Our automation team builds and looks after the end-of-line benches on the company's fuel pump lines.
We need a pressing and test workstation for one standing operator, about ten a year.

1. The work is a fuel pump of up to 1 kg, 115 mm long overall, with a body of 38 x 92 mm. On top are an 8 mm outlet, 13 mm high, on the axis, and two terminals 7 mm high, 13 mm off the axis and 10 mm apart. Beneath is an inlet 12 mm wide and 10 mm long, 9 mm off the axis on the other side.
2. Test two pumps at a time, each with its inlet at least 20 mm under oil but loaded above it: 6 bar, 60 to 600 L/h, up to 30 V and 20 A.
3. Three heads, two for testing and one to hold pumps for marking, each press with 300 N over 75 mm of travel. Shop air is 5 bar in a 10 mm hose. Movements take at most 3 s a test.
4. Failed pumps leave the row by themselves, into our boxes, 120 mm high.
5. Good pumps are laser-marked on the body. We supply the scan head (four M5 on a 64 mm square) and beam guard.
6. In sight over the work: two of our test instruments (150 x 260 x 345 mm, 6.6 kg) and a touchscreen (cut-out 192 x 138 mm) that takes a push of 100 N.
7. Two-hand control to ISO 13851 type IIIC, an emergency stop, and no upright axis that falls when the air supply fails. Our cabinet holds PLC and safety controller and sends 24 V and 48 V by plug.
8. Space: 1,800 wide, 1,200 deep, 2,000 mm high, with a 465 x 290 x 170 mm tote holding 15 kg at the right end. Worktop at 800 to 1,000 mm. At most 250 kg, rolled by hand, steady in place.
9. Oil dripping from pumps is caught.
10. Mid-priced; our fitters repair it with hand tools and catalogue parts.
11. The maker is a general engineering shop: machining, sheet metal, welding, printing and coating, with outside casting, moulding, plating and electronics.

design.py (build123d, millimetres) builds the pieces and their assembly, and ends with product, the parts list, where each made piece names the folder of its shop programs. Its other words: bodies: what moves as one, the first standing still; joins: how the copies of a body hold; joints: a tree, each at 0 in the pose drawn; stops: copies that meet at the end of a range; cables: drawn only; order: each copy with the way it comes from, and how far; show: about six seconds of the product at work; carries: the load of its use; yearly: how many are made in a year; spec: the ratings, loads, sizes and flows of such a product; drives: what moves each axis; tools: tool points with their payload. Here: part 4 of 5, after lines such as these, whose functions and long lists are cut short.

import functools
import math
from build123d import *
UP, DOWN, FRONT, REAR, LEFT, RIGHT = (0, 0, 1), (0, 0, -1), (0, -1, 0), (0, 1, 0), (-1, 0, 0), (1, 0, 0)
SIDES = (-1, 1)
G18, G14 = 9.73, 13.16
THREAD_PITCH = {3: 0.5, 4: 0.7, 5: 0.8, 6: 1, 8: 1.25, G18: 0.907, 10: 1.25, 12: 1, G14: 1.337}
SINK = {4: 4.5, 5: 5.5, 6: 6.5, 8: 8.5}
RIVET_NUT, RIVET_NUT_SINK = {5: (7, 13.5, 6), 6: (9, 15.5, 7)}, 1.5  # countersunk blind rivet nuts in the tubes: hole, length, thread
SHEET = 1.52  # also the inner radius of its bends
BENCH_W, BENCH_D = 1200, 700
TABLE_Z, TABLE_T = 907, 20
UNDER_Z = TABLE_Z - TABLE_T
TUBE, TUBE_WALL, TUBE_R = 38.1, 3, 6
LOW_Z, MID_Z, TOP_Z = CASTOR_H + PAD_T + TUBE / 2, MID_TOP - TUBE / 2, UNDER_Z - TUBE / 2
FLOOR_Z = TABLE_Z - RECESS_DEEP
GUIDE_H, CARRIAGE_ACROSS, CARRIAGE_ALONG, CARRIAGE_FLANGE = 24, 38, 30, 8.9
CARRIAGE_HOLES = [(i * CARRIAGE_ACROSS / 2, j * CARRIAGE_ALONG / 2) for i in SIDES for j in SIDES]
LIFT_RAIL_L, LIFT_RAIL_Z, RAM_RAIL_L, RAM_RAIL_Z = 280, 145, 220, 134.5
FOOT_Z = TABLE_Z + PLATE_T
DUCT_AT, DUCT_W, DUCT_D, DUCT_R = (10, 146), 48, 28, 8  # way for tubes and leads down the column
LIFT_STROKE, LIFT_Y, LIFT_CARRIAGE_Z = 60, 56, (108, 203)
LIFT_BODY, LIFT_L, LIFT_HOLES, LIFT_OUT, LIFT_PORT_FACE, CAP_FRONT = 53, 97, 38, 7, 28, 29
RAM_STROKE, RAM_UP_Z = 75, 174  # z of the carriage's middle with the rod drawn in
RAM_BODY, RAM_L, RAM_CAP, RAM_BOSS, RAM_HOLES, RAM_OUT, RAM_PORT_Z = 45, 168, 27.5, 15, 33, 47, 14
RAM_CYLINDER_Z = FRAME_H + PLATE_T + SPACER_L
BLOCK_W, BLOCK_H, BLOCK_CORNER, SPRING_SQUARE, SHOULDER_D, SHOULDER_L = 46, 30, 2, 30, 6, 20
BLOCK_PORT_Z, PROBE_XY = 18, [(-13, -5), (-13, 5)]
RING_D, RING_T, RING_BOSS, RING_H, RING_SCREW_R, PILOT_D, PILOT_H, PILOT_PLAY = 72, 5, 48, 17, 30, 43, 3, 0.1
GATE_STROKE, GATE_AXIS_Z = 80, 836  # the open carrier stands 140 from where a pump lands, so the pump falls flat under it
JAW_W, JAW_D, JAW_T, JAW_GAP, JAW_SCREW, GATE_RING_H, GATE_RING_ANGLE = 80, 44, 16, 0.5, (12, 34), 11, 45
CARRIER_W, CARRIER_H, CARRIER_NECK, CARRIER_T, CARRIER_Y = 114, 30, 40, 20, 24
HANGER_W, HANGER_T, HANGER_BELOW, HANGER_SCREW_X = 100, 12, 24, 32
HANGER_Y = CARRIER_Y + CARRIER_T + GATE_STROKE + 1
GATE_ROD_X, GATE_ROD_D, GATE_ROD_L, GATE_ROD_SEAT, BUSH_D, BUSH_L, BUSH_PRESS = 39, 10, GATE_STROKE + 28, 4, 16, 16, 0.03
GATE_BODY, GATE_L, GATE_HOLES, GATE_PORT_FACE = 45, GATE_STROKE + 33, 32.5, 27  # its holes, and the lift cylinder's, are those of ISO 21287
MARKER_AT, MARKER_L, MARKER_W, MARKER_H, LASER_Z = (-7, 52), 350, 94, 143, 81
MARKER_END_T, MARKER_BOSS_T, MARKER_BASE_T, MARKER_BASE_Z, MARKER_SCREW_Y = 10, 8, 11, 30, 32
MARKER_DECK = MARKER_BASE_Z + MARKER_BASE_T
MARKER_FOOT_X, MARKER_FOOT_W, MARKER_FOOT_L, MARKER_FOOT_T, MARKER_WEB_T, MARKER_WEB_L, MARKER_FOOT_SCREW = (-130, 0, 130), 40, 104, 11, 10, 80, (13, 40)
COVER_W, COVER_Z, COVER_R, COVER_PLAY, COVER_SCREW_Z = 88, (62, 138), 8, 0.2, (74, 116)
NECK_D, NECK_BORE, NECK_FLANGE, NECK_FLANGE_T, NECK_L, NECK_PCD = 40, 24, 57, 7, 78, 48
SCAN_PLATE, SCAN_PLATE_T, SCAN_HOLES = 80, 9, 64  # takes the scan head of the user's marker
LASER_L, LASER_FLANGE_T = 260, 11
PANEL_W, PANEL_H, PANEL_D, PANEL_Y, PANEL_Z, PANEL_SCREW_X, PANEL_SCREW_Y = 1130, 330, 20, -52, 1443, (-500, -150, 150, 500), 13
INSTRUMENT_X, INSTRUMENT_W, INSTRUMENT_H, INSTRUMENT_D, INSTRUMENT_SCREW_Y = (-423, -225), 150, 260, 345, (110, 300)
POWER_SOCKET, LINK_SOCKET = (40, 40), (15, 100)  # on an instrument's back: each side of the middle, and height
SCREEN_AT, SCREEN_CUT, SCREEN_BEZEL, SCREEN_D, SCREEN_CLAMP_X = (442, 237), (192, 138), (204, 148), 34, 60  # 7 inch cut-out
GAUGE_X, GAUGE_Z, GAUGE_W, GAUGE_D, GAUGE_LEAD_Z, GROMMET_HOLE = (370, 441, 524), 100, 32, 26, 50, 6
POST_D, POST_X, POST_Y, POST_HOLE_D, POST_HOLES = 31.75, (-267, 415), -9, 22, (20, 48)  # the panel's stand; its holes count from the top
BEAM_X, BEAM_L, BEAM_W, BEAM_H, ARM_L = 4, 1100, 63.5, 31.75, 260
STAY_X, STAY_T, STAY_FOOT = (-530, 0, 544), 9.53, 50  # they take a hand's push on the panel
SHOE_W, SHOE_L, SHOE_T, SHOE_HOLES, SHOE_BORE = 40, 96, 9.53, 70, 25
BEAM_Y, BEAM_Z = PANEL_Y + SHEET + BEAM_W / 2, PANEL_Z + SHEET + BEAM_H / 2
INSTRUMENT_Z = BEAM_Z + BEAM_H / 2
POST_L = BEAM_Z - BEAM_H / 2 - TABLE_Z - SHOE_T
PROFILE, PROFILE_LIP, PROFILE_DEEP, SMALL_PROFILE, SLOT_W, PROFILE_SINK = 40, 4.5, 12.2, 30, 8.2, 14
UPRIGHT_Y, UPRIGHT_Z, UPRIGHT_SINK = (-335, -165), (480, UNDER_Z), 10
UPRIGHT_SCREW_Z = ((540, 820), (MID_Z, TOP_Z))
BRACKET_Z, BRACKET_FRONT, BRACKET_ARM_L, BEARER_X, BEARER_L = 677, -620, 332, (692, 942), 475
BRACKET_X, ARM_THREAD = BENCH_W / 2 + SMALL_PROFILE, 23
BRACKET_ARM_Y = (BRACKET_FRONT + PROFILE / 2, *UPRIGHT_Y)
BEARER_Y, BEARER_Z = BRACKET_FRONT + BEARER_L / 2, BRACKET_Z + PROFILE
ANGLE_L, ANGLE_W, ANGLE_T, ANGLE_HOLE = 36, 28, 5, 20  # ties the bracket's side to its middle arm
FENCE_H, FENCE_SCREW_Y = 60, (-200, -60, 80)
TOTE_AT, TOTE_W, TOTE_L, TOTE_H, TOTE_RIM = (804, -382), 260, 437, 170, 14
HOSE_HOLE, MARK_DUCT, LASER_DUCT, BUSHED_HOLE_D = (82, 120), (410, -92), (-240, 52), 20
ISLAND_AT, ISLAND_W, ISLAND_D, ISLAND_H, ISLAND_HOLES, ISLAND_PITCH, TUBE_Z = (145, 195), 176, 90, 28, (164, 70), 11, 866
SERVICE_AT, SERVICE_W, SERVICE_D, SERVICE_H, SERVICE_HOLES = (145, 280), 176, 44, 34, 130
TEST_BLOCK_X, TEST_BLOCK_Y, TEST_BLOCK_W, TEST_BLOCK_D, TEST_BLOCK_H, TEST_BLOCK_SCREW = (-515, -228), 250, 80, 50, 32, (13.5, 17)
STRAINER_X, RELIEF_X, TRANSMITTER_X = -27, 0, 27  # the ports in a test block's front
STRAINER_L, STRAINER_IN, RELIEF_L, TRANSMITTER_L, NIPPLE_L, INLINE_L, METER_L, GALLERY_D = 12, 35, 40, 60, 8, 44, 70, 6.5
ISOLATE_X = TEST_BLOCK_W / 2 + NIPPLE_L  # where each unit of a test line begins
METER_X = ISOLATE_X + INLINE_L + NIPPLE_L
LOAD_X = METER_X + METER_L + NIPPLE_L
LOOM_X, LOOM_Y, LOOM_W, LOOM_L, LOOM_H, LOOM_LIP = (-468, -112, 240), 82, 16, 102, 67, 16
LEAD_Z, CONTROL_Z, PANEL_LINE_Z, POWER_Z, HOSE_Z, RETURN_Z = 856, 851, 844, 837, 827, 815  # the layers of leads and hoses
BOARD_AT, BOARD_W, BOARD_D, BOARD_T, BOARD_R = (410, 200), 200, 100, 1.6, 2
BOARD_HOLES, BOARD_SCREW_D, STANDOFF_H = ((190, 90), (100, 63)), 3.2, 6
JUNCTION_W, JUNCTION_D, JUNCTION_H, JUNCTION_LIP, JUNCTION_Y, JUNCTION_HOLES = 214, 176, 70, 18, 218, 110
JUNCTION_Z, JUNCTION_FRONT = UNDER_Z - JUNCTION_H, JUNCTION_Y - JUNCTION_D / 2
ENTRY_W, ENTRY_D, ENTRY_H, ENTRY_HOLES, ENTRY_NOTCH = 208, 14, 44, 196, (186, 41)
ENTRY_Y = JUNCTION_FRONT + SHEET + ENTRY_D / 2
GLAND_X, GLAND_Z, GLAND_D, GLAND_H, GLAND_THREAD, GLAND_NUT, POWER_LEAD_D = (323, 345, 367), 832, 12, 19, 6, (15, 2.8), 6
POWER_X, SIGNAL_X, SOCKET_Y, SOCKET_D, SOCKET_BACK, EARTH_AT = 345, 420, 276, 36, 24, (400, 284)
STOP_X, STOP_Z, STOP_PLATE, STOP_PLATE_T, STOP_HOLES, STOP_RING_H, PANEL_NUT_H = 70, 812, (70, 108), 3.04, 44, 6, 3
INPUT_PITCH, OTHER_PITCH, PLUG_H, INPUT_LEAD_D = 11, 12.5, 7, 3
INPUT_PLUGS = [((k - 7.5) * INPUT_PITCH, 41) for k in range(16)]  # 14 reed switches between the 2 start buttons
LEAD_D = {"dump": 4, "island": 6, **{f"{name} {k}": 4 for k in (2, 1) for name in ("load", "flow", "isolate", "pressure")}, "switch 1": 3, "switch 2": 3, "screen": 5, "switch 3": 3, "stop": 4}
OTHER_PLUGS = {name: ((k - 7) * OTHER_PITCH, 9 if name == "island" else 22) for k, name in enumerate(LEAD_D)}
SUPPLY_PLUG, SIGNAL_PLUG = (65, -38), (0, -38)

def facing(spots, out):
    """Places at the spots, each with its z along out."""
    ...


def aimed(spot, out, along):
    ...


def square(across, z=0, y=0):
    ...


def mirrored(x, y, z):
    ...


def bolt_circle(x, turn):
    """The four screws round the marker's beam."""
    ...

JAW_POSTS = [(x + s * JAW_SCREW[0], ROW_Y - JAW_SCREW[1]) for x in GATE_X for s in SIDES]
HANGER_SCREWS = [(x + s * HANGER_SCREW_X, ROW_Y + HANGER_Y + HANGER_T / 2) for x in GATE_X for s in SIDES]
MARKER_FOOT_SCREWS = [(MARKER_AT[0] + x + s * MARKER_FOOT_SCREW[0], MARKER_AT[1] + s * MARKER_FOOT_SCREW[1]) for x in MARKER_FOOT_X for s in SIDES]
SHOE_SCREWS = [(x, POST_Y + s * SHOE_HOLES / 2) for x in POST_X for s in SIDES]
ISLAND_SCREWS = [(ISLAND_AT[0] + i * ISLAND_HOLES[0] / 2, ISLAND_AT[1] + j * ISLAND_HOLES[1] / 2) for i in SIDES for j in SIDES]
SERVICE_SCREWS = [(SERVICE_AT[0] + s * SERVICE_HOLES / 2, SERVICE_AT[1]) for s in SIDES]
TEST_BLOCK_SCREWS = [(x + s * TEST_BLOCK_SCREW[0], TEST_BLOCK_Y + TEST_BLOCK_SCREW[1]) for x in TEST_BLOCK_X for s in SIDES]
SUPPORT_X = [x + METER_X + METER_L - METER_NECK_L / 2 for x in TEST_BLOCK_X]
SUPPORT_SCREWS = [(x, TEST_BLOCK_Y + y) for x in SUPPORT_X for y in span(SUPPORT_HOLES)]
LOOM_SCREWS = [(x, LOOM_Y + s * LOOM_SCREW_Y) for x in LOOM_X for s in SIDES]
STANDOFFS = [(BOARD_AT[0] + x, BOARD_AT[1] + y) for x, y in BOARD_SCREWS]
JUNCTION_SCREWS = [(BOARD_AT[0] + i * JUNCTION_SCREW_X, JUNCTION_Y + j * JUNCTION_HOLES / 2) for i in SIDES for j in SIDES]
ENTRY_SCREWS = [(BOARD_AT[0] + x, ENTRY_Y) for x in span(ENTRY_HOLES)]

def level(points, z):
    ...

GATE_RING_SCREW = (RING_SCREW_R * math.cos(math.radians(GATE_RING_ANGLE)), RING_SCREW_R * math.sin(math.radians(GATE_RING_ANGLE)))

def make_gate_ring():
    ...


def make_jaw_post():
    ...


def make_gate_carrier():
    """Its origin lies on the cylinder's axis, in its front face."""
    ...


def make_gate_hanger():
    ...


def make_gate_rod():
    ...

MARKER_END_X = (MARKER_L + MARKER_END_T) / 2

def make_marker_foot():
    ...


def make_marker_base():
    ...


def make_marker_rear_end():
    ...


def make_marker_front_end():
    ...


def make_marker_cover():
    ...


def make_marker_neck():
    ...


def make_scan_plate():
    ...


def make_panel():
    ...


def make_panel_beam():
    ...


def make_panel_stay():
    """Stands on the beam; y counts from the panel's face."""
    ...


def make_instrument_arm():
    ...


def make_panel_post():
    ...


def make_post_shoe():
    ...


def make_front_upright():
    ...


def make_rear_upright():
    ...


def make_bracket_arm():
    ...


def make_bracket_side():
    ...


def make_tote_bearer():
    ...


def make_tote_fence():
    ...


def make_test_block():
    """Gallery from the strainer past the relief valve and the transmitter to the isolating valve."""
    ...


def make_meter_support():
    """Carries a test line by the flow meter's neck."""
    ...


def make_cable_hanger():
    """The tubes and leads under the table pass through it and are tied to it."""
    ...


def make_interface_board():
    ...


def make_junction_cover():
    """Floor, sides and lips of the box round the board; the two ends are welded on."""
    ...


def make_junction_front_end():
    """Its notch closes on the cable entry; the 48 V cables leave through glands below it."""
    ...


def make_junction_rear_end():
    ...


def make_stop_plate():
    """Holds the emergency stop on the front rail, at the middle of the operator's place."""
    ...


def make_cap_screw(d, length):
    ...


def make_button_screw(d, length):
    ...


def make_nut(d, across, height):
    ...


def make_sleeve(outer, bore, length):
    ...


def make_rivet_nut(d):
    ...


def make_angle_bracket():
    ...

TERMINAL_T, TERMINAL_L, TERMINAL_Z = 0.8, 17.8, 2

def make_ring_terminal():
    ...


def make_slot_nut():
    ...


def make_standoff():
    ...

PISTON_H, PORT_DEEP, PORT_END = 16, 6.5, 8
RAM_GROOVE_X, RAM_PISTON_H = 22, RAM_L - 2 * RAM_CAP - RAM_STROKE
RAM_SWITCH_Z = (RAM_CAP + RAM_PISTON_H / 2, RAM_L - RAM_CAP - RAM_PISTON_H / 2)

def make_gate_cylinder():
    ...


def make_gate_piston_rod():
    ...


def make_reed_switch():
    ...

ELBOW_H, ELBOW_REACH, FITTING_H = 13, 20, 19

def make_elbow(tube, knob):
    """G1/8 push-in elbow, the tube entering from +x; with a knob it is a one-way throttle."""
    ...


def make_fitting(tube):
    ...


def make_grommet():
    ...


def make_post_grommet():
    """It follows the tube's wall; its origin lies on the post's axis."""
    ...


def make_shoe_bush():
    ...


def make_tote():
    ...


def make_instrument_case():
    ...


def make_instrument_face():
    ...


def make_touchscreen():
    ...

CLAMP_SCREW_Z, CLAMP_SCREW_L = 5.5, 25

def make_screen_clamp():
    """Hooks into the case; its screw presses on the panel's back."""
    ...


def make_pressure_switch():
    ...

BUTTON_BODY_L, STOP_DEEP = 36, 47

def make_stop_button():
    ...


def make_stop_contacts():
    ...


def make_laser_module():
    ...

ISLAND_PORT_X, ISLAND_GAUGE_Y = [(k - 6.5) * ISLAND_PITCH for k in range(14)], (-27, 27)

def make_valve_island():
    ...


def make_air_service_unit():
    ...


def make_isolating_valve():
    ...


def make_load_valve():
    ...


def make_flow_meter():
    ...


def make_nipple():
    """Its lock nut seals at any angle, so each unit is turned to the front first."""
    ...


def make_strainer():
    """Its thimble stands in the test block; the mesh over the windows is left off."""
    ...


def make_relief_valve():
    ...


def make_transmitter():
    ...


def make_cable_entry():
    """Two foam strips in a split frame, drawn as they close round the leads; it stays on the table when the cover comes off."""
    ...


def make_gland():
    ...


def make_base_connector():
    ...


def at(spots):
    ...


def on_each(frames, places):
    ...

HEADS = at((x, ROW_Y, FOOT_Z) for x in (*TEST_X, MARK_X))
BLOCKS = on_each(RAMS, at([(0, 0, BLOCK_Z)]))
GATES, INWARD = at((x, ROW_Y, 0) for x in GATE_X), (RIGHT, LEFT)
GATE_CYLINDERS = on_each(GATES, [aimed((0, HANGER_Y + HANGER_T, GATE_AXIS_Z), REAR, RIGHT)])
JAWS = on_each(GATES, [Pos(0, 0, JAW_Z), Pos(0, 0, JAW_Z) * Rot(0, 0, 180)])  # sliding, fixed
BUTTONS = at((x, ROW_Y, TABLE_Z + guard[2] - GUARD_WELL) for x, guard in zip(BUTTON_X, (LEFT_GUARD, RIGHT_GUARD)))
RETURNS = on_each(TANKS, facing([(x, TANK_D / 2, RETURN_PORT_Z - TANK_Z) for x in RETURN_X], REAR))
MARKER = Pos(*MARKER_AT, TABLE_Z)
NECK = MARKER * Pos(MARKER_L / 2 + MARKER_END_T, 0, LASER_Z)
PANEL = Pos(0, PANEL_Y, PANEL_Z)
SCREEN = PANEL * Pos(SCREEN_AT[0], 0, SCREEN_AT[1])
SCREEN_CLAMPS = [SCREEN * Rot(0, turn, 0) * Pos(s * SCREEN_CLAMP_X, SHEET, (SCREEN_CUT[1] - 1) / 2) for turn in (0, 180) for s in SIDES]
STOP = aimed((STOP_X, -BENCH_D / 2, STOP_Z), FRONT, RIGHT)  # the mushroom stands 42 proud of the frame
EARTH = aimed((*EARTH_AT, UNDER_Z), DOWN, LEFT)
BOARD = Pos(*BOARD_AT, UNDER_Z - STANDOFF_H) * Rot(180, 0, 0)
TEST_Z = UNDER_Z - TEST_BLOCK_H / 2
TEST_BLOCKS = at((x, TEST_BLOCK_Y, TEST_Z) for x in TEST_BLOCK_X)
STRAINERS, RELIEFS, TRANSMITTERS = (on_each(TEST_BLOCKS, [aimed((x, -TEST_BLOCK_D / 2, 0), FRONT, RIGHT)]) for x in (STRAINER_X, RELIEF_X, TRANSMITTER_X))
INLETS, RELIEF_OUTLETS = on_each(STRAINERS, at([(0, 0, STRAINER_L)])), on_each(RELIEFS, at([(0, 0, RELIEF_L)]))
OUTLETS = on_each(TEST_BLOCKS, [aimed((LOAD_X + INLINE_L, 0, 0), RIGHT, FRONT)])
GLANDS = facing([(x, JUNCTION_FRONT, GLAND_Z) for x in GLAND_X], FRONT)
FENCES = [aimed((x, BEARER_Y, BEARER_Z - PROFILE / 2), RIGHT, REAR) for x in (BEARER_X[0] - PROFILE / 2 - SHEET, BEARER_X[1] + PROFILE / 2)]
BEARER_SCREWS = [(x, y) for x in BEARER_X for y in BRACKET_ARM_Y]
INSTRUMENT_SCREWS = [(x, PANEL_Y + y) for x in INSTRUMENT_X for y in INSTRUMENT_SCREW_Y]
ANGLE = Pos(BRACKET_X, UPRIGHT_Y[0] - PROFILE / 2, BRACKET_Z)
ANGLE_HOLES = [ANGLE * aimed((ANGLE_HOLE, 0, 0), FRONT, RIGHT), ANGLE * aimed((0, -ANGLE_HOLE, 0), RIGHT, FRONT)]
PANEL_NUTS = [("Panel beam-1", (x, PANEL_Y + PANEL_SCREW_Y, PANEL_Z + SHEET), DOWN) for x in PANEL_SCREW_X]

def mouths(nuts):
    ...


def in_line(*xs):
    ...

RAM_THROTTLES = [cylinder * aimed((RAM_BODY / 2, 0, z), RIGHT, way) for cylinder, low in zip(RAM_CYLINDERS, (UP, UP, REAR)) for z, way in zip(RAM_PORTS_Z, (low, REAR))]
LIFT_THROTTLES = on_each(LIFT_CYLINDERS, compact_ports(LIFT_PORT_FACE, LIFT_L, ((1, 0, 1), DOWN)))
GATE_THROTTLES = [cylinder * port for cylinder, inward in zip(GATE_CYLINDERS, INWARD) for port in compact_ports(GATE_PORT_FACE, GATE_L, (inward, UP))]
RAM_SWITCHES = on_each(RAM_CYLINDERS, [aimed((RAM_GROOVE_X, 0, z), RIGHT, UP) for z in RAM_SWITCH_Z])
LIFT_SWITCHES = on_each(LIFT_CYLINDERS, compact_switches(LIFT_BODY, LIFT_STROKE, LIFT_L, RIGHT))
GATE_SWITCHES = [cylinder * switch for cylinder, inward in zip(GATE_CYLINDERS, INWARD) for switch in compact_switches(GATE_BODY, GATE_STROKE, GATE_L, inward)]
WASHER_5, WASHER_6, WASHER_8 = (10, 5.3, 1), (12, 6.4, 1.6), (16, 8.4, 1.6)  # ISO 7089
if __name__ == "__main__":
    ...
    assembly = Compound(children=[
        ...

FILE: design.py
        *[place * make_jaw_post() for place in at(level(JAW_POSTS, FLOOR_Z))],  # Jaw post
        *[jaw * Pos(0, 0, JAW_T) * make_gate_ring() for jaw in JAWS[1::2]],  # Gate ring
        *[place * make_cap_screw(4, 12) for place in on_each(JAWS[1::2], at(mirrored(*GATE_RING_SCREW, JAW_T + RING_T)))],  # Gate ring screw
        *[gate * Pos(0, CARRIER_Y, GATE_AXIS_Z) * make_gate_carrier() for gate in GATES],  # Gate carrier
        *[place * make_sleeve(BUSH_D + BUSH_PRESS, GATE_ROD_D, BUSH_L) for place in on_each(GATES, facing(mirrored(GATE_ROD_X, CARRIER_Y, GATE_AXIS_Z), REAR))],  # Gate bush
        *[place * make_cap_screw(8, 25) for place in on_each(GATES, facing([(0, CARRIER_Y + SINK[8], GATE_AXIS_Z)], FRONT))],  # Carrier screw
        *[gate * Pos(0, HANGER_Y, GATE_AXIS_Z) * make_gate_hanger() for gate in GATES],  # Gate hanger
        *[place * make_cap_screw(5, 25) for place in at(level(HANGER_SCREWS, TABLE_Z - SINK[5]))],  # Hanger screw
        *[place * make_gate_rod() for place in on_each(GATES, facing(mirrored(GATE_ROD_X, HANGER_Y + GATE_ROD_SEAT, GATE_AXIS_Z), FRONT))],  # Gate guide rod
        *[place * make_cap_screw(5, 16) for place in on_each(GATES, facing(mirrored(GATE_ROD_X, HANGER_Y + HANGER_T, GATE_AXIS_Z), REAR))],  # Guide rod screw
        *[cylinder * make_gate_cylinder() for cylinder in GATE_CYLINDERS],  # Gate cylinder
        *[cylinder * Pos(0, 0, -GATE_STROKE) * make_gate_piston_rod() for cylinder in GATE_CYLINDERS],  # Gate piston rod
        *[place * make_cap_screw(6, 16) for place in on_each(GATE_CYLINDERS, facing(square(GATE_HOLES, SINK[6] - HANGER_T), DOWN))],  # Gate cylinder screw
        *[place * make_elbow(6, True) for place in GATE_THROTTLES],  # Gate throttle
        *[place * make_reed_switch() for place in GATE_SWITCHES],  # Gate reed switch
        # marker
        *[MARKER * Pos(x, 0, 0) * make_marker_foot() for x in MARKER_FOOT_X],  # Marker foot
        *[place * make_cap_screw(5, 16) for place in at(level(MARKER_FOOT_SCREWS, TABLE_Z + MARKER_FOOT_T - SINK[5]))],  # Marker foot screw
        MARKER * Pos(0, 0, MARKER_BASE_Z) * make_marker_base(),  # Marker base-1
        *[MARKER * Pos(x, s * MARKER_SCREW_Y, MARKER_DECK - SINK[5]) * make_cap_screw(5, 16) for x in MARKER_FOOT_X for s in SIDES],  # Marker base screw
        MARKER * Pos(-MARKER_L / 2, 0, LASER_Z) * make_marker_rear_end(),  # Marker rear end-1
        MARKER * Pos(MARKER_L / 2, 0, LASER_Z) * make_marker_front_end(),  # Marker front end-1
        *[MARKER * place * make_cap_screw(5, 20) for place in facing([(i * MARKER_END_X, j * MARKER_SCREW_Y, MARKER_BASE_Z) for i in SIDES for j in SIDES], DOWN)],  # Marker end screw
        MARKER * Pos(0, 0, COVER_Z[0]) * make_marker_cover(),  # Marker cover-1
        *[MARKER * place * make_button_screw(3, 8) for place in facing([(s * (MARKER_L - MARKER_BOSS_T) / 2, COVER_W / 2, z) for s in SIDES for z in COVER_SCREW_Z], REAR)],  # Marker cover screw
        MARKER * Pos(MARKER_L / 2 - MARKER_BOSS_T, 0, LASER_Z) * make_laser_module(),  # Laser head-1

        NECK * make_marker_neck(),  # Marker neck-1
        *[NECK * place * make_cap_screw(4, 35) for place in facing(bolt_circle(-MARKER_END_T - MARKER_BOSS_T - LASER_FLANGE_T, 45), LEFT)],  # Neck screw
        NECK * Pos(NECK_L, 0, 0) * make_scan_plate(),  # Scan head plate-1
        *[NECK * place * make_cap_screw(4, 10) for place in facing(bolt_circle(NECK_L + SCAN_PLATE_T - SINK[4], 0), RIGHT)],  # Scan plate screw
        # panel
        *[Pos(x, POST_Y, TABLE_Z) * make_post_shoe() for x in POST_X],  # Post shoe
        *[place * make_sleeve(*WASHER_8) for place in at(level(SHOE_SCREWS, TABLE_Z + SHOE_T))],  # Shoe washer
        *[place * make_cap_screw(8, 25) for place in at(level(SHOE_SCREWS, TABLE_Z + SHOE_T + WASHER_8[2]))],  # Shoe screw
        *[Pos(x, POST_Y, TABLE_Z + SHOE_T) * make_panel_post() for x in POST_X],  # Panel post
        *[Pos(x, POST_Y, TABLE_Z) * make_shoe_bush() for x in POST_X],  # Shoe bush
        *[Pos(x, POST_Y, TABLE_Z + SHOE_T + POST_L - down) * make_post_grommet() for x in POST_X for down in POST_HOLES],  # Post grommet
        Pos(BEAM_X, BEAM_Y, BEAM_Z) * make_panel_beam(),  # Panel beam-1
        *[place * make_rivet_nut(5) for place in mouths(PANEL_NUTS)],  # Panel rivet nut
        *[Pos(x, PANEL_Y, INSTRUMENT_Z) * make_panel_stay() for x in STAY_X],  # Panel stay
        *[Pos(x, BEAM_Y + BEAM_W / 2, BEAM_Z) * make_instrument_arm() for x in INSTRUMENT_X],  # Instrument arm
        PANEL * make_panel(),  # Panel-1
        *[place * Pos(0, 0, SHEET) * make_button_screw(5, 16) for place in mouths(PANEL_NUTS)],  # Panel screw
        *[PANEL * Pos(x, PANEL_D / 2, PANEL_H) * make_button_screw(4, 8) for x in STAY_X],  # Panel top screw
        *[Pos(x, PANEL_Y, INSTRUMENT_Z) * make_instrument_case() for x in INSTRUMENT_X],  # Instrument case
        *[Pos(x, PANEL_Y, INSTRUMENT_Z) * make_instrument_face() for x in INSTRUMENT_X],  # Instrument face
        *[place * make_sleeve(*WASHER_5) for place in facing(level(INSTRUMENT_SCREWS, INSTRUMENT_Z - TUBE_WALL), DOWN)],  # Instrument washer
        *[place * make_cap_screw(5, 12) for place in facing(level(INSTRUMENT_SCREWS, INSTRUMENT_Z - TUBE_WALL - WASHER_5[2]), DOWN)],  # Instrument screw
        SCREEN * make_touchscreen(),  # Touchscreen-1
        *[clamp * make_screen_clamp() for clamp in SCREEN_CLAMPS],  # Touchscreen clamp
        *[place * make_cap_screw(4, CLAMP_SCREW_L) for place in on_each(SCREEN_CLAMPS, facing([(0, CLAMP_SCREW_L, CLAMP_SCREW_Z)], REAR))],  # Touchscreen clamp screw
        *[PANEL * aimed((x, 0, GAUGE_Z), FRONT, RIGHT) * make_pressure_switch() for x in GAUGE_X],  # Pressure switch
        *[PANEL * place * make_nut(12, 18, 6) for place in facing([(x, SHEET, GAUGE_Z) for x in GAUGE_X], REAR)],  # Pressure switch nut
        *[PANEL * place * make_grommet() for place in facing([(x, 0, GAUGE_LEAD_Z) for x in GAUGE_X], REAR)],  # Grommet
        # tote bracket
        aimed((BENCH_W / 2 + SMALL_PROFILE / 2, UPRIGHT_Y[0], UPRIGHT_Z[0]), REAR, UP) * make_front_upright(),  # Front upright-1
        aimed((BENCH_W / 2 + SMALL_PROFILE / 2, UPRIGHT_Y[1], UPRIGHT_Z[0]), REAR, UP) * make_rear_upright(),  # Rear upright-1
        *[place * make_cap_screw(6, 35) for place in facing([(BRACKET_X - UPRIGHT_SINK, y, z) for y, heights in zip(UPRIGHT_Y, UPRIGHT_SCREW_Z) for z in heights], RIGHT)],  # Upright screw
        *[Pos(BRACKET_X, y, BRACKET_Z) * make_bracket_arm() for y in BRACKET_ARM_Y],  # Bracket arm
        *[place * make_cap_screw(8, 40) for place in facing([(BENCH_W / 2 + UPRIGHT_SINK, y, BRACKET_Z) for y in UPRIGHT_Y], LEFT)],  # Arm screw
        aimed((BRACKET_X - PROFILE / 2, BRACKET_FRONT, BRACKET_Z), UP, REAR) * make_bracket_side(),  # Bracket side-1
        aimed((BRACKET_X - PROFILE + PROFILE_SINK, BRACKET_ARM_Y[0], BRACKET_Z), LEFT, UP) * make_cap_screw(8, 45),  # Bracket side screw-1
        ANGLE * make_angle_bracket(),  # Angle bracket-1
        *[hole * Pos(0, 0, -PROFILE_LIP) * make_slot_nut() for hole in ANGLE_HOLES],  # Angle nut
        *[hole * Pos(0, 0, ANGLE_T) * make_cap_screw(6, 16) for hole in ANGLE_HOLES],  # Angle screw
        *[aimed((x, BRACKET_FRONT, BEARER_Z), UP, REAR) * make_tote_bearer() for x in BEARER_X],  # Tote bearer
        *[aimed(spot, DOWN, REAR) * make_slot_nut() for spot in level(BEARER_SCREWS, BEARER_Z - PROFILE / 2 + PROFILE_LIP)],  # Bearer nut
        *[place * make_cap_screw(6, 35) for place in facing(level(BEARER_SCREWS, BRACKET_Z - PROFILE / 2 + PROFILE_SINK), DOWN)],  # Bearer screw
        *[fence * make_tote_fence() for fence in FENCES],  # Tote fence
        *[aimed((x + s * (PROFILE / 2 - PROFILE_LIP), BEARER_Y + y, BEARER_Z), (s, 0, 0), REAR) * make_slot_nut() for s, x in zip(SIDES, BEARER_X) for y in FENCE_SCREW_Y],  # Fence nut
        *[aimed((x + s * (PROFILE / 2 + SHEET), BEARER_Y + y, BEARER_Z), (s, 0, 0), REAR) * make_button_screw(6, 12) for s, x in zip(SIDES, BEARER_X) for y in FENCE_SCREW_Y],  # Fence screw
        Pos(*TOTE_AT, BEARER_Z + PROFILE / 2) * make_tote(),  # Tote-1
        # under the table
        Pos(*ISLAND_AT, UNDER_Z) * make_valve_island(),  # Valve island-1
        *[place * make_cap_screw(5, 40) for place in facing(level(ISLAND_SCREWS, UNDER_Z - ISLAND_H), DOWN)],  # Island screw
        Pos(*SERVICE_AT, UNDER_Z) * make_air_service_unit(),  # Air service unit-1
        *[place * make_cap_screw(5, 45) for place in facing(level(SERVICE_SCREWS, UNDER_Z - SERVICE_H), DOWN)],  # Service unit screw
        *[place * make_test_block() for place in TEST_BLOCKS],  # Test block
        *[place * make_cap_screw(5, 45) for place in facing(level(TEST_BLOCK_SCREWS, UNDER_Z - TEST_BLOCK_H), DOWN)],  # Test block screw
        *[place * make_strainer() for place in STRAINERS],  # Strainer
        *[place * make_fitting(8) for place in INLETS],  # Inlet fitting
        *[place * make_relief_valve() for place in RELIEFS],  # Relief valve
        *[place * make_fitting(8) for place in RELIEF_OUTLETS],  # Relief fitting
        *[place * make_transmitter() for place in TRANSMITTERS],  # Pressure transmitter
        *[place * Pos(0, 0, -NIPPLE_L) * make_nipple() for place in in_line(ISOLATE_X, METER_X, LOAD_X)],  # Line nipple
        *[place * make_isolating_valve() for place in in_line(ISOLATE_X)],  # Isolating valve
        *[place * make_flow_meter() for place in in_line(METER_X)],  # Flow meter
        *[place * make_load_valve() for place in in_line(LOAD_X)],  # Load valve
        *[place * make_elbow(8, False) for place in OUTLETS],  # Hose elbow
        *[Pos(x, TEST_BLOCK_Y, TEST_Z) * make_meter_support() for x in SUPPORT_X],  # Meter support
        *[place * make_cap_screw(5, 45) for place in facing(level(SUPPORT_SCREWS, UNDER_Z - TEST_BLOCK_H), DOWN)],  # Meter support screw
        *[Pos(x, LOOM_Y, UNDER_Z - LOOM_H) * make_cable_hanger() for x in LOOM_X],  # Cable hanger
        *[place * make_button_screw(5, 12) for place in facing(level(LOOM_SCREWS, UNDER_Z - SHEET), DOWN)],  # Cable hanger screw
        EARTH * make_sleeve(*WASHER_5),  # Earth washer-1
        EARTH * Pos(0, 0, WASHER_5[2]) * make_ring_terminal(),  # Earth terminal-1
        EARTH * Pos(0, 0, WASHER_5[2] + TERMINAL_T) * make_cap_screw(5, 12),  # Earth screw-1
        *[place * make_standoff() for place in facing(level(STANDOFFS, UNDER_Z), DOWN)],  # Board standoff
        BOARD * make_interface_board(),  # Interface board-1
        *[place * make_cap_screw(3, 5) for place in facing(level(STANDOFFS, UNDER_Z - STANDOFF_H - BOARD_T), DOWN)],  # Board screw
        Pos(BOARD_AT[0], ENTRY_Y, UNDER_Z) * make_cable_entry(),  # Cable entry-1
        *[place * make_cap_screw(5, 50) for place in facing(level(ENTRY_SCREWS, UNDER_Z - ENTRY_H + SINK[5]), DOWN)],  # Cable entry screw
        Pos(BOARD_AT[0], JUNCTION_Y, JUNCTION_Z) * make_junction_cover(),  # Junction cover-1
        aimed((BOARD_AT[0], JUNCTION_FRONT + SHEET, JUNCTION_Z), FRONT, RIGHT) * make_junction_front_end(),  # Junction front end-1
        aimed((BOARD_AT[0], JUNCTION_FRONT + JUNCTION_D, JUNCTION_Z), FRONT, RIGHT) * make_junction_rear_end(),  # Junction rear end-1
        *[place * make_button_screw(5, 12) for place in facing(level(JUNCTION_SCREWS, UNDER_Z - SHEET), DOWN)],  # Junction cover screw
        aimed((SIGNAL_X, SOCKET_Y, JUNCTION_Z), DOWN, RIGHT) * make_base_connector(),  # Base connector-1
        aimed((POWER_X, SOCKET_Y, JUNCTION_Z), DOWN, LEFT) * make_base_connector(),  # Power connector-1
        *[Pos(x, SOCKET_Y, JUNCTION_Z + SHEET) * make_nut(SOCKET_D, 41, 5) for x in (SIGNAL_X, POWER_X)],  # Base connector nut
        *[gland * make_gland() for gland in GLANDS],  # Cable gland
        *[gland * Pos(0, 0, -SHEET - GLAND_NUT[1]) * make_nut(GLAND_D, *GLAND_NUT) for gland in GLANDS],  # Cable gland nut
        STOP * make_stop_plate(),  # Stop plate-1
        *[STOP * place * make_button_screw(6, 20) for place in at(mirrored(STOP_HOLES / 2, TOP_Z - STOP_Z, STOP_PLATE_T))],  # Stop plate screw
        STOP * Pos(0, 0, STOP_PLATE_T) * make_stop_button(),  # Emergency stop button-1
        STOP * Pos(0, 0, -STOP_RING_H) * make_sleeve(29, 22, STOP_RING_H),  # Emergency stop ring-1
        STOP * Pos(0, 0, STOP_PLATE_T) * make_stop_contacts(),  # Emergency stop contacts-1
    ])


BEND, HOSE_LANE = 3.3, 70  # bend radius, in diameters; the hoses cross behind the gates
PLUG_Z = UNDER_Z - STANDOFF_H - BOARD_T - PLUG_H
AIR, LEAD, HOSE = "#3a6fd0 plastic", "black rubber", "#d8d8d0 plastic"


def cable(d, finish, *runs):
    """Each run is a body and the corners of the way on it; between two runs the cable hangs free."""
    through = []
    for body, *corners in runs:
        corners = [Vector(corner) for corner in corners]
        ways = [(b - a).normalized() for a, b in zip(corners, corners[1:])]
        points = [(corners[0], ways[0])]
        for corner, arriving, leaving in zip(corners[1:], ways, ways[1:]):
            reach = BEND * d * math.tan(math.radians(arriving.get_angle(leaving)) / 2)
            points += [(corner - arriving * reach, arriving), (corner + leaving * reach, leaving)] if reach > 0.01 else []
        through += [[body, [round(v, 2) for v in point], [round(v, 3) for v in way]] for point, way in points + [(corners[-1], ways[-1])]]
    return {"d": d, "finish": finish, "through": through}


def on(place, *spots):
    return [(place * Pos(*spot)).position for spot in spots]


def from_elbow(elbow, straight):
    return on(elbow, (ELBOW_REACH - 12, 0, ELBOW_H), (ELBOW_REACH + straight, 0, ELBOW_H))


def from_switch(switch, straight):
    return on(switch, (0, 0, 0), (0, 0, straight))


def down_to(spot, z):
    return (spot.X, spot.Y, z)


def across(x0, x1, lane, z, room=30):
    """From one line along y to another: square where there is room, else on the slant."""
    return [(x0, lane - (0 if abs(x1 - x0) > room else 45), z), (x1, lane, z)]


def to_island(x, port, lane):
    port_x = ISLAND_AT[0] + ISLAND_PORT_X[port]
    return [*across(x, port_x, lane, TUBE_Z), (port_x, ISLAND_AT[1] - ISLAND_D / 2 + 12, TUBE_Z)]


def to_plug(x, plug, lane, z):
    end, = on(BOARD, (*plug, 0))
    return [*across(x, end.X, lane, z, 27), down_to(end, z), down_to(end, PLUG_Z)]


def to_input(x, number):
    return to_plug(x, INPUT_PLUGS[number], 118 - 3.5 * number, LEAD_Z)


def to_control(x, name):
    number = list(OTHER_PLUGS).index(name)
    return to_plug(x, OTHER_PLUGS[name], 110 - 4.5 * number, CONTROL_Z)


def control_lead(name, *corners):
    """From a unit, by the corners, to its plug on the board."""
    return cable(LEAD_D[name], LEAD, ("frame", *corners, *to_control(Vector(corners[-1]).X, name)))


def head_tubes(k):
    """The lift's two tubes and the ram's two, down the column."""
    head, (lift_low, lift_high), (ram_low, ram_high) = HEADS[k], LIFT_THROTTLES[2 * k:2 * k + 2], RAM_THROTTLES[2 * k:2 * k + 2]
    x, y = RAM_BODY / 2 + ELBOW_H, DUCT_AT[1] + 6

    def down(n, z):
        top, = on(head, (4 + 8 * n, y, z))
        return [top, down_to(top, TUBE_Z), *to_island(top.X, 6 * k + n, 126 - 7 * (4 * k + n))]

    return [cable(6, AIR, ("frame", *from_elbow(lift_high, 22), *down(0, 362))),
            cable(6, AIR, ("frame", *from_elbow(lift_low, 20), *down(1, 351))),
            cable(6, AIR, (f"lift {k + 1}", *from_elbow(ram_low, 83), *on(head, (x, 26, 425))), ("frame", *on(head, (30, y, 375), (30, y, 365)), *down(2, 330))),
            cable(6, AIR, (f"lift {k + 1}", *from_elbow(ram_high, 6)), ("frame", *on(head, (40, y, 400), (40, y, 370)), *down(3, 330)))]


def head_leads(k):
    head, (lift_low, lift_high), (ram_low, ram_high) = HEADS[k], LIFT_SWITCHES[2 * k:2 * k + 2], RAM_SWITCHES[2 * k:2 * k + 2]
    x, y = RAM_GROOVE_X + 10, DUCT_AT[1] - 7

    def down(n, z):
        top, = on(head, (14 + 5 * n, y, z))
        return [top, down_to(top, LEAD_Z), *to_input(top.X, 1 + 6 * k + n)]

    low, high = (switch.position.Z - FOOT_Z for switch in (lift_low, lift_high))
    return [cable(INPUT_LEAD_D, LEAD, ("frame", *from_switch(lift_low, 12), *on(head, (LIFT_BODY / 2 + 12, 105, low)), *down(0, low))),
            cable(INPUT_LEAD_D, LEAD, ("frame", *from_switch(lift_high, 12), *on(head, (LIFT_BODY / 2 + 12, 85, high)), *down(1, high))),
            cable(INPUT_LEAD_D, LEAD, (f"lift {k + 1}", *from_switch(ram_low, 10), *on(head, (x, 21, RAM_CYLINDER_Z + RAM_SWITCH_Z[0]), (x, 21, 410), (x, 33, 410))), ("frame", *down(2, 365))),
            cable(INPUT_LEAD_D, LEAD, (f"lift {k + 1}", *from_switch(ram_high, 10), *on(head, (x, 26, RAM_CYLINDER_Z + RAM_SWITCH_Z[1]))), ("frame", *down(3, 385)))]


def marking_lines(n):
    """A tube and a lead of the marking head, down behind its window plate."""
    start, end = from_elbow(RAM_THROTTLES[4 + n], 30)
    tube = Vector(MARK_DUCT[0] - 3.5 + 7 * n, MARK_DUCT[1] + 2.5, end.Z)
    root, out = from_switch(RAM_SWITCHES[4 + n], 10)
    lead = Vector(MARK_DUCT[0] - 3 + 6 * n, MARK_DUCT[1] - 4.5, out.Z)
    return (cable(6, AIR, ("frame", start, end, tube, down_to(tube, TUBE_Z), (tube.X - 35, -40, TUBE_Z), *to_island(tube.X - 35, 12 + n, 119 + 7 * n))),
            cable(INPUT_LEAD_D, LEAD, ("frame", root, out, out + Vector(0, 30, 0), lead, down_to(lead, LEAD_Z), (lead.X + 30, -50, LEAD_Z), *to_input(lead.X + 30, 13 + n))))


def gate_lines(k, n):
    """A tube and a lead of a gate; the front port's tube passes under the rear one's."""
    start, end = from_elbow(GATE_THROTTLES[2 * k + n], 22)
    number, z = 6 * k + (1 - n if k == 0 else n), end.Z - 10 * (1 - n)
    port_x = ISLAND_AT[0] + ISLAND_PORT_X[4 + number]
    way = across(end.X, port_x, 126, z) if n else [end, *across(end.X, port_x, 78, z), (port_x, 126, z)]
    root, out = from_switch(GATE_SWITCHES[2 * k + n], 17 - 5 * n)
    return (cable(6, AIR, ("frame", start, *way, (port_x, 126, TUBE_Z), (port_x, ISLAND_AT[1] - ISLAND_D / 2 + 12, TUBE_Z))),
            cable(INPUT_LEAD_D, LEAD, ("frame", root, out, down_to(out, LEAD_Z), *to_input(out.X, 5 + number))))


def line_lead(k, name, x, reach):
    """From a unit of a test line to its plug."""
    start, out, low = on(TEST_BLOCKS[k], (x, -reach, 0), (x, -reach - 8, 0), (x, -reach - 30, CONTROL_Z - TEST_Z))
    return control_lead(f"{name} {k + 1}", start, out, low)


def up_the_post(k, turn, z_below, hole, rise, radius=7.5):
    """From under the table up a post of the stand and out of one of its holes."""
    x, y = POST_X[k] + radius * math.cos(math.radians(turn)), POST_Y + radius * math.sin(math.radians(turn))
    z = BEAM_Z - BEAM_H / 2 - POST_HOLES[hole] + rise
    return [(x, y, z_below), (x, y, z), (x, POST_Y + 45, z)]


def gauge_tube(n):
    """Air to a pressure switch on the panel: from the island's ports for rams 1 and 2, and from the service unit."""
    post = up_the_post(1, 240 + 60 * n, PANEL_LINE_Z, 0, 3 - 5 * (n // 2))
    x, y = (ISLAND_AT[0] + ISLAND_W / 2, ISLAND_AT[1] + ISLAND_GAUGE_Y[n]) if n < 2 else (SERVICE_AT[0] + SERVICE_W / 2, SERVICE_AT[1] - 10)
    out, lane, z = x + 20 + 5 * n, 60 + 6 * n, PANEL_Z + GAUGE_Z
    below = [(x - 10, y, SERVICE_Z), (out, y, SERVICE_Z), (out, y - 30, PANEL_LINE_Z), (out, lane, PANEL_LINE_Z), (post[0][0] - 30 * (2 - n), lane, PANEL_LINE_Z)]
    return cable(4, AIR, ("frame", *below, *post, (GAUGE_X[n], POST_Y + 45, z), (GAUGE_X[n], PANEL_Y + 4, z)))


def gauge_lead(n):
    x, y, z = GAUGE_X[n], PANEL_Y - GAUGE_D / 2, PANEL_Z + GAUGE_LEAD_Z
    post = up_the_post(1, 180 - 60 * n, CONTROL_Z, 1, 3 * n)[::-1]
    return control_lead(f"switch {n + 1}", (x, y, PANEL_Z + GAUGE_Z - GAUGE_W / 2 - 8), (x, y, z), (x, POST_Y + 40, z), *post)


def from_socket(x, y, z):
    """Up out of a connector's back."""
    return [(x, SOCKET_Y + y, JUNCTION_Z + SOCKET_BACK), (x, SOCKET_Y + y, z)]


def from_base(n, end_x):
    """A 48 V cable from the power connector, over and down under the board, out through its gland and along behind the gates."""
    x, turn, lane = POWER_X + 7 * (n - 1), 863, 82 - 7 * n
    return [*from_socket(x, -6, turn), (x, SOCKET_Y - 40, turn), (GLAND_X[n], 200, GLAND_Z), (GLAND_X[n], lane, GLAND_Z), (GLAND_X[n] - 50, lane, POWER_Z), (end_x, lane, POWER_Z)]


def into_instrument(post, x, rise, off=0):
    """Up behind the beam, back between the arms and round their ends to a socket."""
    y, z, end = PANEL_Y + INSTRUMENT_D, BEAM_Z + rise, INSTRUMENT_Z + POWER_SOCKET[1] + off
    return [*post, (post[0][0], POST_Y + 75 - rise, z), (post[0][0], y - 10, z), (x, y + 28 - rise, z), (x, y + 28 - rise, end), (x, y - 3, end)]


def instrument_links():
    """RS-485 from the touchscreen along the beam to the nearer instrument, and on to the other."""
    y, z, lane, beside = PANEL_Y + INSTRUMENT_D, INSTRUMENT_Z + LINK_SOCKET[1], PANEL_Y + STAY_FOOT + 6, INSTRUMENT_X[1] + INSTRUMENT_W / 2 + 15
    start, out = on(SCREEN, (-60, SCREEN_D, -40), (-60, lane - PANEL_Y, -40))
    first, second, third = ([(x, y + 25, z), (x, y - 3, z)] for x in (INSTRUMENT_X[1] + LINK_SOCKET[0], INSTRUMENT_X[1] - LINK_SOCKET[0], INSTRUMENT_X[0] + LINK_SOCKET[0]))
    return [cable(5, LEAD, ("frame", start, out, down_to(out, INSTRUMENT_Z + 3), (beside, lane, INSTRUMENT_Z + 3), (beside, y - 150, INSTRUMENT_Z + 3), (beside, y + 25, z), *first)),
            cable(5, LEAD, ("frame", *second[::-1], *third))]


def instrument_supply(k):
    post = up_the_post(0, 120 - 60 * k, POWER_Z, 1, 4)
    return cable(POWER_LEAD_D, LEAD, ("frame", *from_base(k, post[0][0]), *into_instrument(post, INSTRUMENT_X[k] - POWER_SOCKET[0], -8)))


def over_to_table(k, x, y, z):
    """Where a ram's hose or lead comes down beside the column, and on under the table."""
    top, = on(HEADS[k], (HOSE_HOLE[0] + x, HOSE_HOLE[1] + y, 170))
    return [top, down_to(top, z)]


def pump_lead(k, n):
    (x, y), z, side, layer = PROBE_XY[n], BLOCK_H + 2.5, -6 + 4 * n, TUBE_Z + 10 - 4 * n
    post = up_the_post(0, 345 - 50 * n if k else 195 + 50 * n, layer, 0, 2 - 4 * n)
    drop = over_to_table(k, -5, 2 - 4 * n, layer)
    detour = [(x, 38 + 4 * n, layer) for x in (40 + 10 * n, POST_X[0] + 50)] if k else []
    return cable(3.6, ("red rubber", LEAD)[n], (f"ram {k + 1}", *on(BLOCKS[k], (x, y, z), (-4, y, z), (8, side, z), (60, side, z), (60, side, z + 15))),
                 ("frame", *drop, *detour, *into_instrument(post, INSTRUMENT_X[k] + POWER_SOCKET[0], 8 - 4 * n, 4 * n - 2)))


def from_fitting(fitting, straight):
    return on(fitting, (0, 0, FITTING_H - 15), (0, 0, FITTING_H + straight))


def pump_hose(k):
    start, end = from_fitting(INLETS[k], 14)
    drop = over_to_table(k, 3, 0, HOSE_Z)
    return cable(8, HOSE, (f"ram {k + 1}", *on(BLOCKS[k], (BLOCK_W / 2 + 4, 0, BLOCK_PORT_Z), (HOSE_HOLE[0] - 10, 0, BLOCK_PORT_Z), (HOSE_HOLE[0] - 10, 0, BLOCK_PORT_Z + 30))),
                 ("frame", *drop, (drop[0].X, HOSE_LANE, HOSE_Z), (end.X, HOSE_LANE, HOSE_Z), (end.X, end.Y - 40, HOSE_Z), end, start))


def return_hose(k, n):
    """To the tank, from the load valve or from the relief valve."""
    start, end = from_fitting(RELIEF_OUTLETS[k], 15) if n else from_elbow(OUTLETS[k], 15)
    port, out = from_fitting(RETURNS[2 * k + n], 10)
    return cable(8, HOSE, ("frame", start, end, (end.X, end.Y - 40, RETURN_Z), (end.X, HOSE_LANE, RETURN_Z), (port.X, HOSE_LANE, RETURN_Z), (port.X, 0, RETURN_Z), out, port))


SERVICE_Z, SERVICE_END, ISLAND_END = UNDER_Z - SERVICE_H / 2, SERVICE_AT[0] - SERVICE_W / 2, ISLAND_AT[0] + ISLAND_W / 2 + 8
MARKING_LINES, GATE_LINES = [marking_lines(n) for n in range(2)], [gate_lines(k, n) for k in range(2) for n in range(2)]
AIR_TUBES = [*head_tubes(0), *head_tubes(1), *[tube for tube, _ in MARKING_LINES + GATE_LINES],
             cable(8, AIR, ("frame", *[(SERVICE_END + x, y, SERVICE_Z) for x, y in ((12, SERVICE_AT[1]), (-30, SERVICE_AT[1]), (-30, ISLAND_AT[1]), (12, ISLAND_AT[1]))]))]
SWITCH_LEADS = [*head_leads(0), *head_leads(1), *[lead for _, lead in MARKING_LINES + GATE_LINES],
                *[cable(INPUT_LEAD_D, LEAD, ("frame", *on(button, (0, 0, -BUTTON_BODY_L)), down_to(button.position, LEAD_Z), *to_input(button.position.X, number))) for button, number in zip(BUTTONS, (0, 15))]]
STOP_BACK, = on(STOP, (0, 0, STOP_PLATE_T - STOP_DEEP))
CONTROL_LEADS = [
    *[line_lead(k, *end) for k in range(2) for end in (("pressure", TRANSMITTER_X, TEST_BLOCK_D / 2 + TRANSMITTER_L), ("isolate", ISOLATE_X + INLINE_L / 2, 53),
                                                       ("flow", METER_X + METER_L / 2, 53), ("load", LOAD_X + INLINE_L / 2, 53))],
    control_lead("dump", (ISLAND_END - 8, SERVICE_AT[1] + 10, SERVICE_Z), (ISLAND_END + 45, SERVICE_AT[1] + 10, SERVICE_Z), (ISLAND_END + 45, SERVICE_AT[1] - 40, CONTROL_Z)),
    control_lead("island", (ISLAND_END, ISLAND_AT[1], SERVICE_Z), (ISLAND_END + 30, ISLAND_AT[1], SERVICE_Z), (ISLAND_END + 30, ISLAND_AT[1] - 45, CONTROL_Z)),
    control_lead("stop", STOP_BACK, *[(x, STOP_BACK.Y + 15, z) for x, z in ((STOP_X, STOP_Z), (STOP_X + 40, CONTROL_Z), (460, CONTROL_Z))]),
    cable(3.6, "#9ab820 rubber", ("frame", *from_socket(POWER_X - 6, EARTH_AT[1] - SOCKET_Y, UNDER_Z - WASHER_5[2] - TERMINAL_Z), *on(EARTH, (TERMINAL_L - 5, 0, WASHER_5[2] + TERMINAL_Z)))),
    *[cable(d, finish, ("frame", *from_socket(x, y, LEAD_Z), (end.X, SOCKET_Y + y, LEAD_Z), down_to(end, LEAD_Z), down_to(end, PLUG_Z)))
      for d, finish, x, y, end in ((4, LEAD, POWER_X + 6, 8, *on(BOARD, (*SUPPLY_PLUG, 0))), (1, "grey plastic", SIGNAL_X, -10, *on(BOARD, (*SIGNAL_PLUG, 0))))],
]
SCREEN_POST = up_the_post(1, 0, CONTROL_Z, 0, -3, 0)[::-1]
PANEL_LINES = [*[gauge_tube(n) for n in range(3)], *[gauge_lead(n) for n in range(3)],
               control_lead("screen", *on(SCREEN, (-30, SCREEN_D, -40), (-30, POST_Y + 45 - PANEL_Y, -40)), *SCREEN_POST), *instrument_links()]
POWER_LEADS = [*[instrument_supply(k) for k in range(2)], *[pump_lead(k, n) for k in range(2) for n in range(2)],
               cable(POWER_LEAD_D, LEAD, ("frame", *from_base(2, LASER_DUCT[0] + 40), (*LASER_DUCT, POWER_Z), (*LASER_DUCT, TABLE_Z + LASER_Z), *on(MARKER, (MARKER_L / 2 - MARKER_BOSS_T - LASER_L, 0, LASER_Z))))]
HOSES = [pump_hose(k) for k in range(2)] + [return_hose(k, n) for k in range(2) for n in range(2)]


# ---------------------------------------------------------------- pieces
STEEL, SHEET_STEEL, STAINLESS, ALUMINIUM, EXTRUSION, ACETAL = "mild steel S235", "steel DC01", "stainless steel 304", "aluminium 6061-T6", "aluminium 6063-T6", "acetal (POM)"
FRAME_GREY, TEAL = "#b5b5b5 paint", "#3bc0a3"
FRAME_TUBES = ["Low front rail", "Low rear rail", "Low side rail", "Mid front rail", "Mid rear rail", "Mid right rail", "Cross rail", "Top front rail", "Top long rail", "Top left rail",
               "Top right rail", "Leg", "Bracket leg", "Lower strut", "Upper strut"]

MADE = [
    (STEEL, FRAME_GREY, FRAME_TUBES + ["Castor pad", "Post shoe", "Panel post", "Panel beam", "Panel stay", "Instrument arm"]),
    (SHEET_STEEL, "#6f857a paint", ["Panel"]),
    (SHEET_STEEL, FRAME_GREY, ["Junction cover", "Junction front end", "Junction rear end"]),
    (STEEL, "yellow paint", ["Stop plate"]),
    (STAINLESS, "stainless steel", ["Drip tray", "Drip tray end", "Tank", "Tank end", "Tank rear end", "Drain boss", "Tote fence", "Cable hanger"]),
    ("stainless steel 303", "stainless steel", ["Lift stud", "Gate guide rod"]),
    (STAINLESS, "#8c65b5 paint", ["Chute", "Left chute side", "Right chute side"]),
    ("PET", "clear", ["Shelf"]),
    (EXTRUSION, "#85868a anodised", ["Front rail", "Front upright", "Rear upright", "Bracket arm", "Bracket side", "Tote bearer"]),
    (ALUMINIUM, "#7fff58 anodised", ["Table", "Column riser", "Frame riser", "Top plate", "Wide top plate"]),
    (ALUMINIUM, "#c84a08 anodised", ["Column base"]),
    (ALUMINIUM, "#87a45e anodised", ["Column plate"]),
    (ALUMINIUM, "#b5607d anodised", ["Column rib", "Right column rib"]),
    (ALUMINIUM, "#5fe0a0 anodised", ["Column cap", "Lift coupler"]),
    (ALUMINIUM, "#354aa4 anodised", ["Back plate", "Window plate", "Sealing block", "Clamp block"]),
    (ALUMINIUM, "#7938b5 anodised", ["Cheek", "Nest slide"]),
    (ALUMINIUM, "#55758c anodised", ["Slide plate", "Wide slide plate"]),
    (ALUMINIUM, "#6e58ff anodised", ["Ram plate", "Wide ram plate"]),
    (ALUMINIUM, "#e0c080 anodised", ["Dip plate", "Marking nest", "Sliding jaw", "Fixed jaw"]),
    (ALUMINIUM, "#1ea40d anodised", ["Gate hanger"]),
    (ALUMINIUM, "#6fd274 anodised", ["Left button guard"]),
    (ALUMINIUM, TEAL + " anodised", ["Right button guard"]),
    (ALUMINIUM, "aluminium", ["Hose clip", "Clip cap", "Gusset", "Nest guide", "Jaw post", "Gate carrier", "Marker foot", "Marker base", "Marker rear end", "Marker front end", "Marker neck",
                              "Scan head plate", "Meter support"]),
    (ALUMINIUM, "#c8c8c8 anodised", ["Test block"]),
    ("aluminium 5052-H32", "#0a6a9a anodised", ["Marker cover"]),
    (ACETAL, "#354aa4 plastic", ["Probe holder"]),
    (ACETAL, TEAL + " plastic", ["Nest ring", "Gate ring"]),
    ("brass C360", "brass", ["Cylinder spacer", "Nozzle"]),
    ("FR4", "green", ["Interface board"]),
]
STANDARD = {
    "ISO4762 M3x5": ["Board screw"],
    "ISO4762 M4x10": ["Scan plate screw"],
    "ISO4762 M4x12": ["Gusset rear screw", "Gusset top screw", "Nest ring screw", "Gate ring screw"],
    "ISO4762 M4x16": ["Clip cap screw", "Nest guide screw"],
    "ISO4762 M4x20": ["Lift rail screw", "Ram rail screw", "Probe holder screw"],
    "ISO4762 M4x25": ["Touchscreen clamp screw"],
    "ISO4762 M4x35": ["Neck screw"],
    "ISO4762 M5x12": ["Ram carriage screw", "Instrument screw", "Earth screw"],
    "ISO4762 M5x16": ["Lift carriage screw", "Ram plate screw", "Marking nest screw", "Guide rod screw", "Marker foot screw", "Marker base screw"],
    "ISO4762 M5x20": ["Base screw", "Rib screw", "Column cap screw", "Coupler screw", "Cheek screw", "Dip plate screw", "Top plate screw", "Cheek top screw",
                      "Nest clamp screw", "Sliding jaw screw", "Marker end screw"],
    "ISO4762 M5x25": ["Hanger screw"],
    "ISO4762 M5x30": ["Guard screw"],
    "ISO4762 M5x35": ["Fixed jaw screw"],
    "ISO4762 M5x40": ["Island screw"],
    "ISO4762 M5x45": ["Cheek foot screw", "Service unit screw", "Test block screw", "Meter support screw"],
    "ISO4762 M5x50": ["Cable entry screw"],
    "ISO4762 M6x16": ["Gate cylinder screw", "Angle screw"],
    "ISO4762 M6x20": ["Clip screw", "Lift cylinder screw"],
    "ISO4762 M6x25": ["Front rail screw"],
    "ISO4762 M6x30": ["Table screw"],
    "ISO4762 M6x35": ["Bearer screw", "Upright screw"],
    "ISO4762 M6x50": ["Column screw"],
    "ISO4762 M6x70": ["Spacer screw"],
    "ISO4762 M8x16": ["Castor screw"],
    "ISO4762 M8x25": ["Carrier screw", "Shoe screw"],
    "ISO4762 M8x40": ["Arm screw"],
    "ISO4762 M8x45": ["Bracket side screw"],
    "ISO7380 M3x8": ["Marker cover screw"],
    "ISO7380 M4x8": ["Panel top screw"],
    "ISO7380 M4x10": ["Tank screw"],
    "ISO7380 M5x12": ["Chute screw", "Junction cover screw", "Cable hanger screw"],
    "ISO7380 M5x16": ["Panel screw"],
    "ISO7380 M5x20": ["Shelf screw"],
    "ISO7380 M6x12": ["Fence screw"],
    "ISO7380 M6x20": ["Stop plate screw"],
    "ISO7089 M5": ["Instrument washer"],
    "ISO7089 M6": ["Table washer"],
    "ISO7089 M8": ["Shoe washer"],
    "ISO4035 M10x1.25": ["Joint nut", "Rod nut"],
    "ISO4035 M12x1": ["Pressure switch nut"],
    "ISO2338 4x20": ["Dip plate dowel", "Top plate dowel"],
}


def threads(male, d, spots, way, length, pitch=None):
    return [{"male": male, "d": d, "pitch": pitch or THREAD_PITCH[d], "from": list(spot), "to": list(Vector(spot) + Vector(way) * length)} for spot in spots]


def stud(d, z, length, pitch=None):
    return threads(True, d, [(0, 0, z)], DOWN, length, pitch)


def socket(d, z, length, pitch=None):
    return threads(False, d, [(0, 0, z)], DOWN, length, pitch)


def compact_threads(holes, face, length):
    return threads(False, 6, square(holes), UP, 13) + threads(False, G18, [(0, face, z) for z in (PORT_END, length - PORT_END)], FRONT, PORT_DEEP)


def unit(name, material, finish, grams, tapped_or_threaded=None):
    return {"bought": name, "material": material, "finish": finish, "grams": grams, **({"threads": tapped_or_threaded} if tapped_or_threaded else {})}


CASTOR = "swivel castor 75 with levelling foot M16, 150 kg"
RAM_CYLINDER = f"tie-rod air cylinder 32 x {RAM_STROKE}, cushioned, return stroke set by a stop screw, two reed switches 24 V, 10 bar"
LIFT_CYLINDER = f"compact air cylinder 40 x {LIFT_STROKE}, inside thread M8, two reed switches 24 V, 10 bar"
GATE_CYLINDER = f"compact air cylinder 32 x {GATE_STROKE}, long rod, inside thread M8, two reed switches 24 V, 10 bar"
LIFT_GUIDE, RAM_GUIDE = (f"profile rail and carriage 15, flanged, {length} long, 11.4 kN" for length in (LIFT_RAIL_L, RAM_RAIL_L))
INSTRUMENT = "pump test instrument 48 V, output 0 to 30 V 20 A"
STOP_BUTTON = "emergency stop mushroom button 22 mm, two NC contacts, 24 V 3 A"
CARRIAGE_THREADS = threads(False, 5, [(along, across, GUIDE_H) for across, along in CARRIAGE_HOLES], DOWN, CARRIAGE_FLANGE)
THROTTLE = unit("one-way throttle elbow G1/8, 6 mm tube, 10 bar", "brass", "nickel", 18, stud(G18, 0, 6))
SLOT_NUT = unit("T-slot nut for profile, slot 8, M6, drop-in with ball, steel", "steel", "zinc steel", 13.8, socket(6, 1.2, 7.6))
HOSE_FITTING = unit("push-in fitting G1/8, 8 mm tube, FKM seals, 10 bar", "brass", "nickel", 13, stud(G18, 0, 6))
UNITS = {
    **{f"{name} rivet nut": unit(f"blind rivet nut M{d}, countersunk head, sheet 1.5-4, steel", "steel", "zinc steel", grams, socket(d, RIVET_NUT[d][2] - RIVET_NUT[d][1], RIVET_NUT[d][2]))
       for name, d, grams in (("Frame", 6, 4.2), ("Shelf", 5, 2), ("Panel", 5, 2))},
    "Castor fork": unit(CASTOR, "steel", "zinc steel", 950),
    "Castor wheel": unit(CASTOR, "rubber", "black rubber", 170),
    "Levelling foot": unit(CASTOR, "steel", "zinc steel", 480),
    "Drain plug": unit("drain plug M8 with sealing ring, knurled, hexagon socket 6", "PA6", "black plastic", 4, stud(8, 0, 10)),
    "Lift rail": unit(LIFT_GUIDE, "steel", "steel", round(1.45 * LIFT_RAIL_L)),
    "Lift carriage": unit(LIFT_GUIDE, "steel", "steel", 170, CARRIAGE_THREADS),
    "Ram rail": unit(RAM_GUIDE, "steel", "steel", round(1.45 * RAM_RAIL_L)),
    "Ram carriage": unit(RAM_GUIDE, "steel", "steel", 170, CARRIAGE_THREADS),
    "Lift cylinder": unit(LIFT_CYLINDER, "aluminium", "#707070 paint", 440, compact_threads(LIFT_HOLES, LIFT_PORT_FACE, LIFT_L)),
    "Lift piston rod": unit(LIFT_CYLINDER, "steel", "chrome", 170, socket(8, 16 - LIFT_OUT, 16)),
    "Gate cylinder": unit(GATE_CYLINDER, "aluminium", "#555555 paint", 350, compact_threads(GATE_HOLES, GATE_PORT_FACE, GATE_L)),
